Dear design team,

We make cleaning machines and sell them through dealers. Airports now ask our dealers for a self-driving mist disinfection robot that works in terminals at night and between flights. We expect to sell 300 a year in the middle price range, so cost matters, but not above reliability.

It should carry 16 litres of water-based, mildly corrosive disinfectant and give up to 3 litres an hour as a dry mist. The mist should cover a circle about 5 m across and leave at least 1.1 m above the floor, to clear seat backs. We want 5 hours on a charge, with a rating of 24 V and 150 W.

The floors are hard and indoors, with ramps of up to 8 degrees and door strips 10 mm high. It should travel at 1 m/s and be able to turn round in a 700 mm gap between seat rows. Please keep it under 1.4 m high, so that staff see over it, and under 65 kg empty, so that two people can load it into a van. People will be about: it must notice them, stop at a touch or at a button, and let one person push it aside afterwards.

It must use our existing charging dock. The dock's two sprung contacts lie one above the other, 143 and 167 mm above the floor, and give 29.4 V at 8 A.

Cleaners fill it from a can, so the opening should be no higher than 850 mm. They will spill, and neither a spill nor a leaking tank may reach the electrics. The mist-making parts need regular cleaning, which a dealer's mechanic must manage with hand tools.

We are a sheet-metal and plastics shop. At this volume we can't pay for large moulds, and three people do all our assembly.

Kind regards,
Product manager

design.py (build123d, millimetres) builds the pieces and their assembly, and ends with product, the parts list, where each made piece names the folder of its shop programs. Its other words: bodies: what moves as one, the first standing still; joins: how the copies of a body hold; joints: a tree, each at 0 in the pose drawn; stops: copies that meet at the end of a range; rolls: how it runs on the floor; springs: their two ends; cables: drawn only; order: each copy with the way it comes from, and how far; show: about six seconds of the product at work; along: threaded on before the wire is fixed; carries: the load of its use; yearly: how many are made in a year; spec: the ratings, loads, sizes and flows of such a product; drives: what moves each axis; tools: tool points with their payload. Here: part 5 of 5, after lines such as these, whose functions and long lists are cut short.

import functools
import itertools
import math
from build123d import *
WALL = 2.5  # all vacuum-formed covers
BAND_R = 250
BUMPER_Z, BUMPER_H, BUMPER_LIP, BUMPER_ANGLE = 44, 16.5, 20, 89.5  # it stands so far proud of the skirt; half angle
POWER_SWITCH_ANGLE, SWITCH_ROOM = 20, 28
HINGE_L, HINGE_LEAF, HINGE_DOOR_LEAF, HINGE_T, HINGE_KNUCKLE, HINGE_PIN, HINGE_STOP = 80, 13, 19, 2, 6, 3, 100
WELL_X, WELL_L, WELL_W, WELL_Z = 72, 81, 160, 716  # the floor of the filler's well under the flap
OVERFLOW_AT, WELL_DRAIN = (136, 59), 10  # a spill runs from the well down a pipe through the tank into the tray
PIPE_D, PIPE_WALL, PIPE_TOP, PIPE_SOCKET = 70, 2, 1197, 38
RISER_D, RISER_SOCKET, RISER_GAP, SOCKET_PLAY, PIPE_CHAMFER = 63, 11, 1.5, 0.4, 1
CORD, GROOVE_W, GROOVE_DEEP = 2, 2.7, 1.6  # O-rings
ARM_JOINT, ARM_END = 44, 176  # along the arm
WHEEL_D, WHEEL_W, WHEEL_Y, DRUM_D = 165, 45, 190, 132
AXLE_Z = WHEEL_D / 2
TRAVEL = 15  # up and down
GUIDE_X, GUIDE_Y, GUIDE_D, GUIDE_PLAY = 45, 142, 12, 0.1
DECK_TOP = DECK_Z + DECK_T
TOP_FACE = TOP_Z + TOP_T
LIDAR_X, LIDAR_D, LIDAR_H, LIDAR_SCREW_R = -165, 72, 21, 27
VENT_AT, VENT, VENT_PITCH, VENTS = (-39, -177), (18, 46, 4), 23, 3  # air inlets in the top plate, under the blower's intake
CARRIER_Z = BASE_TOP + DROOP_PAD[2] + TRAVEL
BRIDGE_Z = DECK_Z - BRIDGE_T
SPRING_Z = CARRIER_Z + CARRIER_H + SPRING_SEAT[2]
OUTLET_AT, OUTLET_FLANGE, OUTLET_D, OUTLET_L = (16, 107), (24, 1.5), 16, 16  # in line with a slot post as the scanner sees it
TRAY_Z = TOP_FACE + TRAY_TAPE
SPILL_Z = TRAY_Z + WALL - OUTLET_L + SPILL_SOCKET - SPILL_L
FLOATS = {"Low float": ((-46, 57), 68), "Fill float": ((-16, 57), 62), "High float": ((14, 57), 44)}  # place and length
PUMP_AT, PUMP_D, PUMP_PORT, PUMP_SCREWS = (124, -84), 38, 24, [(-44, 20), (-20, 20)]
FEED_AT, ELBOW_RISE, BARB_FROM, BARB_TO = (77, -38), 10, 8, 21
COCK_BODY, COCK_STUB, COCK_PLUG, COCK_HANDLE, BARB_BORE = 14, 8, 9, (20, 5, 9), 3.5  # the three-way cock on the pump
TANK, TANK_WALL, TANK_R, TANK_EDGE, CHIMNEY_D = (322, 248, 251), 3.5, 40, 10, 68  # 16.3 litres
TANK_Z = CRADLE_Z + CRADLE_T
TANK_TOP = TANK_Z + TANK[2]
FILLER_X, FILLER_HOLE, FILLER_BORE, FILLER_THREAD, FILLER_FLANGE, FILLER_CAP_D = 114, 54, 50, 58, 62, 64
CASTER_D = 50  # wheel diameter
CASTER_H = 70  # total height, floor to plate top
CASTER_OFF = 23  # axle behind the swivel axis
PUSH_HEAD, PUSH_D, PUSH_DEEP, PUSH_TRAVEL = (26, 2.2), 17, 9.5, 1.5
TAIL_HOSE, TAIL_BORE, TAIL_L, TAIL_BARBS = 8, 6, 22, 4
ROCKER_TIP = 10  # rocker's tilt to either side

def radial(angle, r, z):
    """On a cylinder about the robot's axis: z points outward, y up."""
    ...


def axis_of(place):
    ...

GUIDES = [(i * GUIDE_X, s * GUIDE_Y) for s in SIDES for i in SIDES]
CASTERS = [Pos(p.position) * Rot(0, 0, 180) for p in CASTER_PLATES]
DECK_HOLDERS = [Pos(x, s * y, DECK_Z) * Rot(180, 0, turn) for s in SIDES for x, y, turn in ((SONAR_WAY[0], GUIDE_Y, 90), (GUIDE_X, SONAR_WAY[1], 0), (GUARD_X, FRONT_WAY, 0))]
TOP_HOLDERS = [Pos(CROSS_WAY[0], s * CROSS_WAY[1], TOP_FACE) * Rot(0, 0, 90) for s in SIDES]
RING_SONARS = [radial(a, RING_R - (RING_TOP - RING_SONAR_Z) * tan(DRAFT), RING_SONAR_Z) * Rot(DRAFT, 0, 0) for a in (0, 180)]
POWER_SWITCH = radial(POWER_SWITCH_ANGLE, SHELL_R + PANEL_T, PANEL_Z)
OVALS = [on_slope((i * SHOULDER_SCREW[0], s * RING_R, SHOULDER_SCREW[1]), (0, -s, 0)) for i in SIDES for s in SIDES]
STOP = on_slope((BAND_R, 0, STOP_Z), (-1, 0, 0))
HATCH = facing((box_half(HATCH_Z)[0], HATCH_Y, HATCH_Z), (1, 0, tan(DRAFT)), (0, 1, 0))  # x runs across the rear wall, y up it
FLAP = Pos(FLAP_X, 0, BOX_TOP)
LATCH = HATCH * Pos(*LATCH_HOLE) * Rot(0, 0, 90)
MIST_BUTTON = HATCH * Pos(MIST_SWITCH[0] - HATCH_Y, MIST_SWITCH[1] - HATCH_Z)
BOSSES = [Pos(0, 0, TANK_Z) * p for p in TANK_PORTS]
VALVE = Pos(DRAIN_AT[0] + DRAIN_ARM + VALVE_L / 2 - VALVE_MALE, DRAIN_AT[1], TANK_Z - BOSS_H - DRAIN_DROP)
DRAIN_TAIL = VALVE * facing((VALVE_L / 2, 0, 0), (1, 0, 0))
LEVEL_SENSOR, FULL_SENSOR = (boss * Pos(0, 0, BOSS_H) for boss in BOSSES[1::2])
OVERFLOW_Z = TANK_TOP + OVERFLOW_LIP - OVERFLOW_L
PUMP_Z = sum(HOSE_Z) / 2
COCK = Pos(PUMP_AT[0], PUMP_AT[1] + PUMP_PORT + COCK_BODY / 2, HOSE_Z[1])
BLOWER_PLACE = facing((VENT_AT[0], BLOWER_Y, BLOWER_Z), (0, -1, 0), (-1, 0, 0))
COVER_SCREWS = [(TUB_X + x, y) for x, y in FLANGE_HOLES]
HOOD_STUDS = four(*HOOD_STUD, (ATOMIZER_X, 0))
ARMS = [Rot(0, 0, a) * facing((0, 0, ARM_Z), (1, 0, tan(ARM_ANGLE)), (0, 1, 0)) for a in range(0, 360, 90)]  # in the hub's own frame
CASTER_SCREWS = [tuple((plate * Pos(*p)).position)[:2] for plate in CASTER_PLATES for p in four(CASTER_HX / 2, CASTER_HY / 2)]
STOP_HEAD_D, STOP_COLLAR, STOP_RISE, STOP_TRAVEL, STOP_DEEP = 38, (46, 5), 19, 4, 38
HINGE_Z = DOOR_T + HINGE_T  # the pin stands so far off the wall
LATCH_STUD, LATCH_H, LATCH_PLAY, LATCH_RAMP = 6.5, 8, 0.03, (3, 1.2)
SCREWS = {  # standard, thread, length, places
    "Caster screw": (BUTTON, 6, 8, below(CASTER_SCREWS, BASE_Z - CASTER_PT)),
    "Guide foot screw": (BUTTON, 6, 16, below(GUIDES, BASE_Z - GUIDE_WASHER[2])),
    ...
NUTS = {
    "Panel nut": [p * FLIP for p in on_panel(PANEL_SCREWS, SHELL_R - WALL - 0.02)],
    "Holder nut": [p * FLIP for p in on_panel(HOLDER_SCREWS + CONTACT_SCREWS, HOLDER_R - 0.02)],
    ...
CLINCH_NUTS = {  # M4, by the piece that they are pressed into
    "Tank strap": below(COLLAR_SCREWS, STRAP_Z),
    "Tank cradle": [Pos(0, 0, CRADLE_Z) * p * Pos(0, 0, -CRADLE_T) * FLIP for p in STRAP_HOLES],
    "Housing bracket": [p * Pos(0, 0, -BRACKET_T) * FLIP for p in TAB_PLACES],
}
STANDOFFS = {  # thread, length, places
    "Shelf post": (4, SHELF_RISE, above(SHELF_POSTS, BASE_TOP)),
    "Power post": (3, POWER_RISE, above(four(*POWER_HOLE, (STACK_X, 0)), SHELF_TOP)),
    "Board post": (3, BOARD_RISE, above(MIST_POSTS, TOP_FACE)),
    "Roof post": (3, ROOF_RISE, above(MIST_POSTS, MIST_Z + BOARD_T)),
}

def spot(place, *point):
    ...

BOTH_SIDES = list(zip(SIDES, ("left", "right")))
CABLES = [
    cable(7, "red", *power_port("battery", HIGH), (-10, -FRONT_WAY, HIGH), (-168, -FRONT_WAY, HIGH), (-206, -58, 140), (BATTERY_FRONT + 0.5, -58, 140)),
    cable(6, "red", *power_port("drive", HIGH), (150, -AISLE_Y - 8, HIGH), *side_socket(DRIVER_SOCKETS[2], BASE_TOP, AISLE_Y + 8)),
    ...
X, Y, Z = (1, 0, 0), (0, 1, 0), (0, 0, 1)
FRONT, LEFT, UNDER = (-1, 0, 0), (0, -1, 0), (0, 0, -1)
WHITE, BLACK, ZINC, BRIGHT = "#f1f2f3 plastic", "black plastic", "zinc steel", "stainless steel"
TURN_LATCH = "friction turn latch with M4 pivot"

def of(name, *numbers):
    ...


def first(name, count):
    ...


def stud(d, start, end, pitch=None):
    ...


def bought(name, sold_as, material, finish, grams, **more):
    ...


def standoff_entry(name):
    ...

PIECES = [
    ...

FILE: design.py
    bought("Latch pivot", TURN_LATCH, "stainless steel 304", BRIGHT, 3.5, threads=stud(4, 0, -LATCH_STUD)), bought("Latch button", TURN_LATCH, "PA6", "#d5d8db plastic", 3),
    {"Riser seal": {"bought": f"ORING {RISER_D}x{CORD}", "material": "rubber FKM"}, "Pipe seal": {"bought": f"ORING {PIPE_D}x{CORD}", "material": "rubber FKM"},
     "Clinch nut": {"bought": "CLINCH M4", "material": "stainless steel 420", "finish": BRIGHT},  # the hardened kind, for stainless sheet up to 90 HRB
     "Upright nut": {"bought": "CLINCH M6"}, "Spring seat": {"bought": "ISO7089 M12"}, "Float nut": {"bought": "ISO4035 M10", "finish": BRIGHT},
     "Hood nut": {"bought": "DIN466 M4", "finish": BRIGHT}, "Blower nut": {"bought": "ISO10511 M4", "finish": BRIGHT}, "Cradle post nut": {"bought": "ISO7040 M6", "finish": BRIGHT}},
    bought("Guide washer", "heavy washer DIN 7349 M6, 17 x 3", "steel", ZINC, 4.6), bought("Bracket washer", "self-adhesive rubber washer M4, 11 x 0.8", "rubber EPDM", "black rubber", 0.1),
    *[standoff_entry(name) for name in STANDOFFS],
    {name: {"bought": f"{standard} M{d}x{length}", "finish": "blackened stainless steel" if name == "Housing screw" else BRIGHT} for name, (standard, d, length, _) in SCREWS.items()},
    {name: {"bought": "ISO10511 M3", "finish": BRIGHT} for name in NUTS},
]


def pair(k):
    return 2 * k - 1, 2 * k


def hub_motor(k):
    return [*[f"Hub {part}-{k}" for part in ("stator", "encoder", "drum", "cover", "magnets", "tyre")], *of("Hub bearing", *pair(k))]


def hinge(name, on, place, axis=Z, **more):
    way = (place * Pos(*axis)).position - place.position
    return {"name": name, "type": "hinge", "on": on, "moves": name, "at": [round(v, 3) for v in place.position], "axis": [round(v, 5) for v in way], **more}


def put(copies, way=Z, travel=40):
    return {"put": [f"{copies}-1"] if isinstance(copies, str) else copies, "from": [round(v, 5) for v in way], "travel": travel}


def drive_in(name, *numbers):
    """Steps for screws, nuts or standoffs: those that come from one side go in together."""
    places, sides = {**SCREWS, **STANDOFFS}[name][-1] if name not in NUTS else NUTS[name], {}
    for n in numbers or range(1, len(places) + 1):
        sides.setdefault(tuple(round(v, 5) + 0.0 for v in axis_of(places[n - 1])), []).append(n)
    return [put(of(name, *some), way, SCREWS[name][2] + 6 if name in SCREWS else 16) for way, some in sides.items()]


def aside(name, steps, way=Z, travel=150):
    return [{"group": name, "steps": steps}, put([f"@{name}"], way, travel)]


def start(name, n=1):
    return {"put": of(name, n)}


def clinch_nuts(piece):
    before = 4 * list(CLINCH_NUTS).index(piece)
    return of("Clinch nut", *range(before + 1, before + 5))


def door(k, name):
    """A door with its hinge, which is screwed on from outside."""
    normal = axis_of((HATCH, FLAP)[k - 1])
    return [start(name), put([f"Hinge fixed leaf-{k}", f"Hinge moving leaf-{k}"], normal), *drive_in("Door screw", *pair(k)), *drive_in("Door nut", *pair(k))]


BODIES, JOINTS, STOPS, SPRINGS = {"frame": of("Base plate")}, [], [], []
for k, (s, side) in enumerate(BOTH_SIDES, 1):
    carrier, wheel = f"{side} carrier", f"{side} wheel"
    BODIES[carrier] = [*of("Wheel carrier", k), *of("Guide bush", *pair(k), *pair(k + 2)), *of("Spring seat", *pair(k)), *of("Axle cap", k), *of("Axle cap screw", *pair(2 * k - 1), *pair(2 * k)), *hub_motor(k)[:2]]
    BODIES[wheel] = hub_motor(k)[2:]
    JOINTS += [{"name": f"{side} suspension", "type": "slide", "on": "frame", "moves": carrier, "at": [0, s * GUIDE_Y, CARRIER_Z], "axis": Z, "range": [-TRAVEL, TRAVEL]},
               hinge(wheel, carrier, Pos(0, s * WHEEL_Y, AXLE_Z), LEFT)]
    STOPS += [{"joint": f"{side} suspension", "at": TRAVEL, "between": [f"Wheel carrier-{k}", f"Bump stop-{k}"]},
              {"joint": f"{side} suspension", "at": -TRAVEL, "between": [f"Wheel carrier-{k}", f"Droop pad-{2 * k - 1}"]}]
    SPRINGS += [{"copy": f"Spring-{n}", "from": [carrier, [*GUIDES[n - 1], SPRING_Z]], "to": ["frame", [*GUIDES[n - 1], BRIDGE_Z]]} for n in pair(k)]
for k, place in enumerate(CASTERS, 1):
    BODIES |= {f"caster {k}": of("Caster fork", k), f"caster wheel {k}": of("Caster wheel", k)}
    JOINTS += [hinge(f"caster {k}", "frame", place), hinge(f"caster wheel {k}", f"caster {k}", place * Pos(-CASTER_OFF, 0, CASTER_D / 2 - CASTER_H), Y)]
for k, (name, piece, place) in enumerate((("hatch", "Hatch", HATCH), ("flap", "Filler flap", FLAP)), 1):
    BODIES[name] = [*of(piece), *of("Hinge moving leaf", k), *of("Door screw", *pair(k)), *of("Door nut", *pair(k))]
    JOINTS += [hinge(name, "frame", place * Pos(0, 0, HINGE_Z), LEFT, range=[0, HINGE_STOP], holds_by=[f"Hinge fixed leaf-{k}", f"Hinge moving leaf-{k}"], **({"after": {"latch": 180}} if k == 1 else {}))]
    STOPS += [{"joint": name, "at": HINGE_STOP, "between": [f"Hinge moving leaf-{k}", f"Hinge fixed leaf-{k}"]}, {"joint": name, "at": 0, "between": [f"{piece}-1", ("Hatch gasket-1", "Box lid-1")[k - 1]]}]
BODIES |= {"lidar": of("Lidar head"), "blower": of("Blower wheel"), "pump": of("Pump rotor"), "latch": of("Latch button"), "stop button": of("Stop button head"),
           "power switch": of("Switch rocker"), "mist switch": of("Mist button"), "drain valve": of("Drain valve handle"), "chamber cock": of("Chamber cock handle"), "filler cap": of("Filler cap")}

JOINTS += [
    hinge("lidar", "frame", Pos(LIDAR_X, 0, DECK_TOP + LIDAR_H)), hinge("blower", "frame", BLOWER_PLACE, UNDER), hinge("pump", "frame", Pos(*PUMP_AT, PUMP_Z), X),
    hinge("latch", "frame", LATCH, holds_by=["Latch pivot-1", "Latch button-1"]),
    hinge("power switch", "frame", POWER_SWITCH, FRONT, range=[0, 2 * ROCKER_TIP], holds_by=["Switch body-1", "Switch rocker-1"]),
    hinge("mist switch", "frame", MIST_BUTTON, UNDER, range=[0, PUSH_TRAVEL], holds_by=["Mist button body-1", "Mist button-1"]) | {"type": "slide"},
    hinge("drain valve", "frame", VALVE, range=[0, 90], holds_by=["Drain valve body-1", "Drain valve handle-1"]),
    hinge("chamber cock", "frame", COCK, range=[0, 90], holds_by=["Chamber cock body-1", "Chamber cock handle-1"]),
    # The stop button latches and is freed by a twist; only its stroke is a joint
    hinge("stop button", "frame", STOP, UNDER, range=[0, STOP_TRAVEL], holds_by=["Stop button body-1", "Stop button head-1"]) | {"type": "slide"},
    hinge("filler cap", "frame", Pos(FILLER_X, 0, TANK_TOP), range=[0, 1260], pitch=4, comes_out=True, after={"flap": HINGE_STOP}) | {"type": "screw"},
]

JOINS = [
    *[[f"Guide bush-{n}", f"Wheel carrier-{k}", "glue"] for k in (1, 2) for n in (*pair(k), *pair(k + 2))],  # with retaining compound
    *[[part, "Base plate-1", "glue"] for part in first("Skirt light", 2) + first("Droop pad", 4)],
    *[[f"Bracket washer-{k}", f"Housing bracket-{k}", "glue"] for k in range(1, 5)],
    ["Foam pad-1", "Battery guard-1", "glue"], ["Foam pad-2", "Tank strap-1", "glue"], ["Foam pad-3", "Tank strap-1", "glue"],
    ["Bumper apron-1", "Base plate-1", "weld"], ["Bumper strip-1", "Bumper apron-1", "glue"], ["Light ring-1", "Upper ring-1", "glue"],
    ["Hatch frame-1", "Housing-1", "glue"], ["Hatch gasket-1", "Housing-1", "glue"],
    ["Switch body-1", "Charging panel-1", "snap"], ["Lid seat-1", "Box lid-1", "glue"], ["Filler seal-1", "Box lid-1", "glue"],
    *[[tab, "Front shell-1", "glue"] for tab in first("Seam tab", 2)], ["Air filter-1", "Top plate-1", "glue"],  # the filter with hook tape
    *[[f"Cable holder-{k}", "Deck plate-1" if k <= len(DECK_HOLDERS) else "Top plate-1", "glue"] for k in range(1, len(DECK_HOLDERS + TOP_HOLDERS) + 1)],
    ["Tray outlet-1", "Drip tray-1", "glue"], ["Spill pipe-1", "Tray outlet-1", "glue"],
    ["Air duct-1", "Chamber cover-1", "glue"], ["Dip tube-1", "Hose elbow-1", "glue"],
    *[[part, "Mist hood-1", "glue"] for part in ("Riser-1", "Riser sleeve-1", *first("Baffle post", 2))], ["Riser-1", "Riser sleeve-1", "glue"],  # with solvent cement
    *[["Splash baffle-1", post, "glue"] for post in first("Baffle post", 2)],
    *[[f"Hose-{k}", tail, "press"] for k, tails in enumerate((("Hose elbow-1", "Pump body-1"), ("Feed valve-1", "Feed union-1")), 1) for tail in tails],
    *[[f"Hose clip-{n}", f"Hose-{k}", "clamp"] for k in (1, 2) for n in pair(k)],
    *[[part, "Tank-1", "weld"] for part in (*first("Tank boss", len(BOSSES)), "Filler neck-1", "Overflow pipe-1")],
    *[[nut, f"{piece}-{k if piece == 'Housing bracket' else 1}", "press"] for piece in CLINCH_NUTS for k, nut in enumerate(clinch_nuts(piece), 1)],
    *[[nut, "Top plate-1", "press"] for nut in first("Upright nut", 4)],
    ["Drip tray-1", "Top plate-1", "glue"],  # with double-sided tape
    ["Head hub-1", "Mist pipe-1", "glue"], *[[arm, "Head hub-1", "glue"] for arm in first("Outlet arm", 4)],
]

ORDER = [start("Base plate"), put("Bumper apron", UNDER), *[put([f"Caster {part}-{k}" for part in ("plate", "fork", "wheel")], UNDER) for k in range(1, 5)],
         # The screws that lie over a caster's wheel come in sideways, from the robot's middle.
         *[{"put": of("Caster screw", n), "path": [[0, 0, -10], [0, -math.copysign(60, y), 0]] if x > CASTERS[(n - 1) // 4].position.X + CASTER_OFF else [[0, 0, -CASTER_H]]}
           for n, (x, y) in enumerate(CASTER_SCREWS, 1)],
         put(first("Guide", 4)), put(first("Guide washer", 4), UNDER), *drive_in("Guide foot screw"), put(first("Droop pad", 4), Z, 150)]
for k, side in enumerate(("left", "right"), 1):
    ORDER += [*aside(f"{side} wheel unit", [start("Wheel carrier", k), put(of("Guide bush", *pair(k))), put(of("Guide bush", *pair(k + 2)), UNDER), put(hub_motor(k), UNDER, 120),
                                            put(of("Axle cap", k), UNDER), *drive_in("Axle cap screw", *pair(2 * k - 1), *pair(2 * k))], Z, 220),
              put(of("Spring seat", *pair(k)), Z, 80), put(of("Spring", *pair(k)), Z, 80),
              *aside(f"{side} bridge", [start("Guide bridge", k), put(of("Bump stop", k), UNDER)], Z, 80)]
ORDER += [
    *drive_in("Guide top screw"), put(["Converter-1", "Motor driver-1"], Z, 150), *drive_in("Unit screw"), put(first("Cable clip", 2)), *drive_in("Clip screw"),
    # Battery and electronics are screwed down and plugged in from above, before the deck goes on.
    put("Battery", Z, 150), *aside("guard", [start("Battery guard"), put("Foam pad", UNDER, 120), put("Router"), *drive_in("Router screw")]), *drive_in("Guard screw"),
    put("Battery stop", FRONT), *drive_in("Battery stop screw"), *drive_in("Shelf post"),
    *aside("electronics", [start("Shelf"), put("Computer"), *drive_in("Computer screw"), *drive_in("Power post"), put("Power board"), *drive_in("Board screw")]), *drive_in("Shelf screw"),
    put(first("Frame post", 4), Z, 150), *drive_in("Post foot screw"), put(first("Skirt light", 2), UNDER, 15), put("Bumper strip", FRONT, 280),
    *aside("deck", [start("Deck plate"), put(["Lidar base-1", "Lidar head-1"]), *drive_in("Lidar screw"), put(first("Cable holder", len(DECK_HOLDERS)), UNDER)]),
    *drive_in("Post top screw"), put("Slot liner", Z, 60),
]
for k, way in enumerate((LEFT, Y), 1):
    ORDER += aside(f"side sonar {k}", [start("Sonar bracket", k), put(of("Sonar", k), way), put(of("Sonar nut", k), -Vector(way))], way, 60)
ORDER += [
    *drive_in("Deck screw"), put(first("Slot post", 4)), put("Cable duct"),
    *aside("top", [start("Top plate"), put(first("Upright nut", 4), UNDER), put("Upper ring", UNDER, 70), *drive_in("Ring screw"),
                   put(first("Floor sensor", 2), UNDER), *drive_in("Floor sensor screw"), put("Air filter", UNDER), put(first("Antenna", 2)), put(of("Cable holder", *pair(len(DECK_HOLDERS) // 2 + 1))),
                   *[step for k, p in enumerate(RING_SONARS, 3) for step in (put(of("Sonar", k), axis_of(p)), put(of("Sonar nut", k), -axis_of(p)))], put("Light ring")]),
    *drive_in("Top plate screw"),
    *aside("front cover", [start("Front shell"), put(first("Seam tab", 2), X)], FRONT, 280),
    *aside("rear cover", [start("Rear shell"),
                          *aside("charging", [start("Charging panel"), put("Contact holder", FRONT), put(first("Charging contact", 2), X), *drive_in("Holder screw"),
                                              *drive_in("Contact screw"), *drive_in("Holder nut"), *drive_in("Terminal screw"),
                                              *[put(first(name, 2), FRONT) for name in ("Terminal sleeve", "Ring terminal", "Terminal washer")], *drive_in("Terminal nut"),
                                              put(["Switch body-1", "Switch rocker-1"], axis_of(POWER_SWITCH))], axis_of(radial(POWER_SWITCH_ANGLE / 2, 0, 0)), 60),
                          *drive_in("Panel screw"), *drive_in("Panel nut")], X, 280),
    *drive_in("Shell screw"), *drive_in("Seam screw"), *drive_in("Seam nut"),
    put("Mist regulator", Z, 60), *drive_in("Regulator screw"), *drive_in("Board post"), put("Mist board", Z, 60), *drive_in("Roof post"), put("Board roof"), *drive_in("Roof screw"),
    *[step for k, (nut, p) in enumerate(zip(clinch_nuts("Housing bracket"), OVALS), 1)
      for step in aside(f"bracket {k}", [start("Housing bracket", k), put([nut], -axis_of(p), 4), put(of("Bracket washer", k), axis_of(p))], Z, 70)], *drive_in("Bracket screw"),
    *aside("tray", [start("Drip tray"), put("Tray outlet"), put("Spill pipe", UNDER)], Z, 300), put(first("Upright", 4)),
    *aside("air", [start("Air intake"), put(["Blower case-1", "Blower wheel-1"], Y), *drive_in("Blower screw"), put(first("Blower nut", 2), LEFT, 12)], Z, 150), *drive_in("Intake screw"),
    *aside("frame", [start("Chamber frame"), put(["Lead socket-1", "Tank socket-1"]), put(first("Lead socket nut", 2), UNDER), put(first("Cradle post", 4)), put(first("Cradle post nut", 4), UNDER)], Z, 60),
    *drive_in("Frame screw"), put("Mist chamber", Z, 180), *aside("gasket", [start("Chamber gasket"), put(first("Gasket stop", len(COVER_SCREWS)))], Z, 70),
    *aside("mist unit", [start("Chamber cover"), *drive_in("Hood stud"), put("Cable gland"), put([f"{name}-1" for name in FLOATS], UNDER), put(first("Float nut", len(FLOATS))),
                         *aside("atomizer", [start("Atomizer"), put(first("Atomizer hanger", 2))], UNDER, 100), *drive_in("Hanger screw"),
                         *aside("feed", [start("Hose elbow"), put("Dip tube", UNDER)], Z, 130), put("Air duct"),
                         *aside("pump", [{"put": ["Pump body-1", "Pump rotor-1"]}, put(["Chamber cock body-1", "Chamber cock handle-1"], Y, 70)], Z, 60), put("Pump cover"), *drive_in("Pump screw"),
                         *aside("hose 1", [start("Hose"), put(of("Hose clip", *pair(1)), LEFT)], Y, 140)], Z, 200),
    *drive_in("Cover screw"),
    *aside("housing", [start("Housing"), put("Hatch frame", -axis_of(HATCH)), put("Hatch gasket", axis_of(HATCH)),
                       put(["Stop button body-1", "Stop button head-1", "Stop button seal-1"], axis_of(STOP), 60), put("Stop button nut", -axis_of(STOP), 50),
                       put(["Mist button body-1", "Mist button-1"], axis_of(HATCH)), put("Mist button nut", -axis_of(HATCH))], Z, 220),
    *[put(of("Oval washer", k), axis_of(p)) for k, p in enumerate(OVALS, 1)], *drive_in("Housing screw"), {"put": ["Lead plug-1"], "path": [[0, 0, 45], [60, 0, 0]]},
    # Hood and tank go in through the housing's mouth. To clean or change discs and floats they come out the same way: mast and lid by the
    # collar's four screws, the tank by its plug, its union and the cradle's four screws, the hood by hand.
    *aside("hood gasket", [start("Hood gasket"), put(first("Gasket stop", len(COVER_SCREWS + HOOD_STUDS))[len(COVER_SCREWS):])]),
    *aside("hood", [start("Mist hood"), put("Riser sleeve"), put("Riser"), put(first("Baffle post", 2), UNDER, 50), put("Splash baffle", UNDER)]), put(first("Hood nut", 4), Z, 150),
    *aside("tank", [start("Tank"), *[put(of("Tank boss", k), axis_of(p), 70) for k, p in enumerate(BOSSES, 1)], put(["Filler neck-1", "Filler cap-1"]), put("Overflow pipe", Z, 420),
                    *aside("strap", [start("Tank strap"), put(clinch_nuts("Tank strap"), UNDER), put(of("Foam pad", 2, 3), UNDER, 300)], FRONT, 240),
                    *aside("cradle", [start("Tank cradle"), put(clinch_nuts("Tank cradle")[:2], Y), put(clinch_nuts("Tank cradle")[2:], LEFT)], UNDER, 200), *drive_in("Strap screw"),
                    put("Feed valve", UNDER), put("Drain elbow", UNDER), put(["Drain valve body-1", "Drain valve handle-1"], X, 70), put("Drain tail", X),
                    *[put(of("Level sensor", k), axis_of(p), 70) for k, p in enumerate((LEVEL_SENSOR, FULL_SENSOR), 1)]], Z, 440),
    put(first("Cradle screw", 4), Z, 280),
    {"group": "hose 2", "steps": [start("Hose", 2), put(of("Hose clip", *pair(2)), LEFT), put("Feed union", LEFT)]}, {"put": ["@hose 2"], "path": [[0, 14, 0], [120, 0, 0]]},
    {"put": ["Tank plug-1"], "path": [[0, 0, 45], [60, 0, 0]]},
    *aside("hatch", door(1, "Hatch"), axis_of(HATCH), 40), *drive_in("Hinge screw", 1, 2), put(["Latch pivot-1", "Latch button-1"], axis_of(HATCH)),
    *aside("lid", [start("Box lid"), put(["Lid seat-1", "Filler seal-1"], UNDER, 220), *aside("flap", door(2, "Filler flap"), Z, 70), *drive_in("Hinge screw", 3, 4), *drive_in("Hinge nut")], Z, 220),
    put("Collar gasket"), *aside("collar", [start("Pipe collar"), put("Riser seal", UNDER), put("Pipe seal", Z, 50)], Z, 60), *drive_in("Collar screw"),
    put("Mist pipe", Z, 60), *drive_in("Pipe screw"),
    *aside("head", [start("Head hub"), *[put(of("Outlet arm", k), axis_of(p)) for k, p in enumerate(ARMS, 1)]], Z, 50),
]

WHEEL_SPEED = round(math.degrees(1000 / AXLE_Z))  # at 1 m/s
AT_WORK = lambda seconds: {"lidar": 360 * seconds, "blower": 720 * seconds, "pump": 180 * seconds}
product = {
    "name": "Self-driving mist disinfection robot",
    "yearly": 300,
    "pieces": {name: entry for entries in PIECES for name, entry in entries.items()},
    "bodies": BODIES,
    "joins": JOINS,
    "joints": JOINTS,
    "stops": STOPS,
    "springs": SPRINGS,
    "rolls": {"along": FRONT, "wheels": [["left wheel", "Hub tyre-1"], ["right wheel", "Hub tyre-2"], *[[f"caster wheel {k}", f"Caster wheel-{k}"] for k in range(1, 5)]]},
    "drives": [*[{"joint": f"{side} wheel", "by": [f"Hub stator-{k}", f"Hub magnets-{k}"], "rated": 6, "peak": 12, "speed": WHEEL_SPEED} for k, side in enumerate(("left", "right"), 1)],
               {"joint": "lidar", "by": ["Lidar base-1", "Lidar head-1"], "rated": 0.005, "peak": 0.015, "speed": 3600},
               {"joint": "blower", "by": ["Blower case-1", "Blower wheel-1"], "rated": 0.025, "peak": 0.05, "speed": 27000},
               {"joint": "pump", "by": ["Pump body-1", "Pump rotor-1"], "rated": 0.15, "peak": 0.4, "speed": 900}],
    "tools": [{"on": "Tank-1", "at": [0, 0, TANK_Z + TANK[2] / 2], "payload_kg": 16}],
    "carries": [{"on": ["Tank-1"], "newtons": 160}],
    "cables": CABLES,
    "order": ORDER,
    "show": [{"light": True, "move": AT_WORK(1), "seconds": 1, "steady": True}, {"move": {"roll": 900, **AT_WORK(4)}, "seconds": 3, "steady": True},
             {"move": {"flap": HINGE_STOP}, "seconds": 1}, {"move": {"flap": 0}, "seconds": 1}],
    "spec": {"size": [2 * BAND_R + BUMPER_LIP, 2 * (BAND_R + BUMPER_LIP), 1270], "grams": 55000, "volts": 24, "watts": 150, "run_hours": 5,
             "flows": [{"of": "air", "bar": 0.002, "in": [*VENT_AT, TOP_FACE], "out": spot(Pos(0, 0, PIPE_TOP) * ARMS[0], 0, 0, ARM_END - 5), "bore": 20},
                       {"of": "water", "bar": 0.03, "in": spot(BOSSES[0], 0, 0, -2), "out": spot(DRAIN_TAIL, 0, 0, TAIL_L), "open": {"drain valve": 90}, "shut": {"drain valve": 0}, "bore": 5},
                       {"of": "water", "bar": 0.03, "in": spot(COCK, 0, -COCK_BODY / 2 - 2, 0), "out": spot(COCK, BARB_TO - 2, 0, 0), "open": {"chamber cock": 90}, "shut": {"chamber cock": 0}, "bore": 3},
                       {"of": "water", "bar": 0.002, "in": [*OVERFLOW_AT, WELL_Z - 1], "out": [*OVERFLOW_AT, OVERFLOW_Z + 2], "bore": 8},
                       {"of": "water", "bar": 0.002, "in": [*OUTLET_AT, TRAY_Z + WALL], "out": [*OUTLET_AT, SPILL_Z + 2], "bore": 8}]},
}
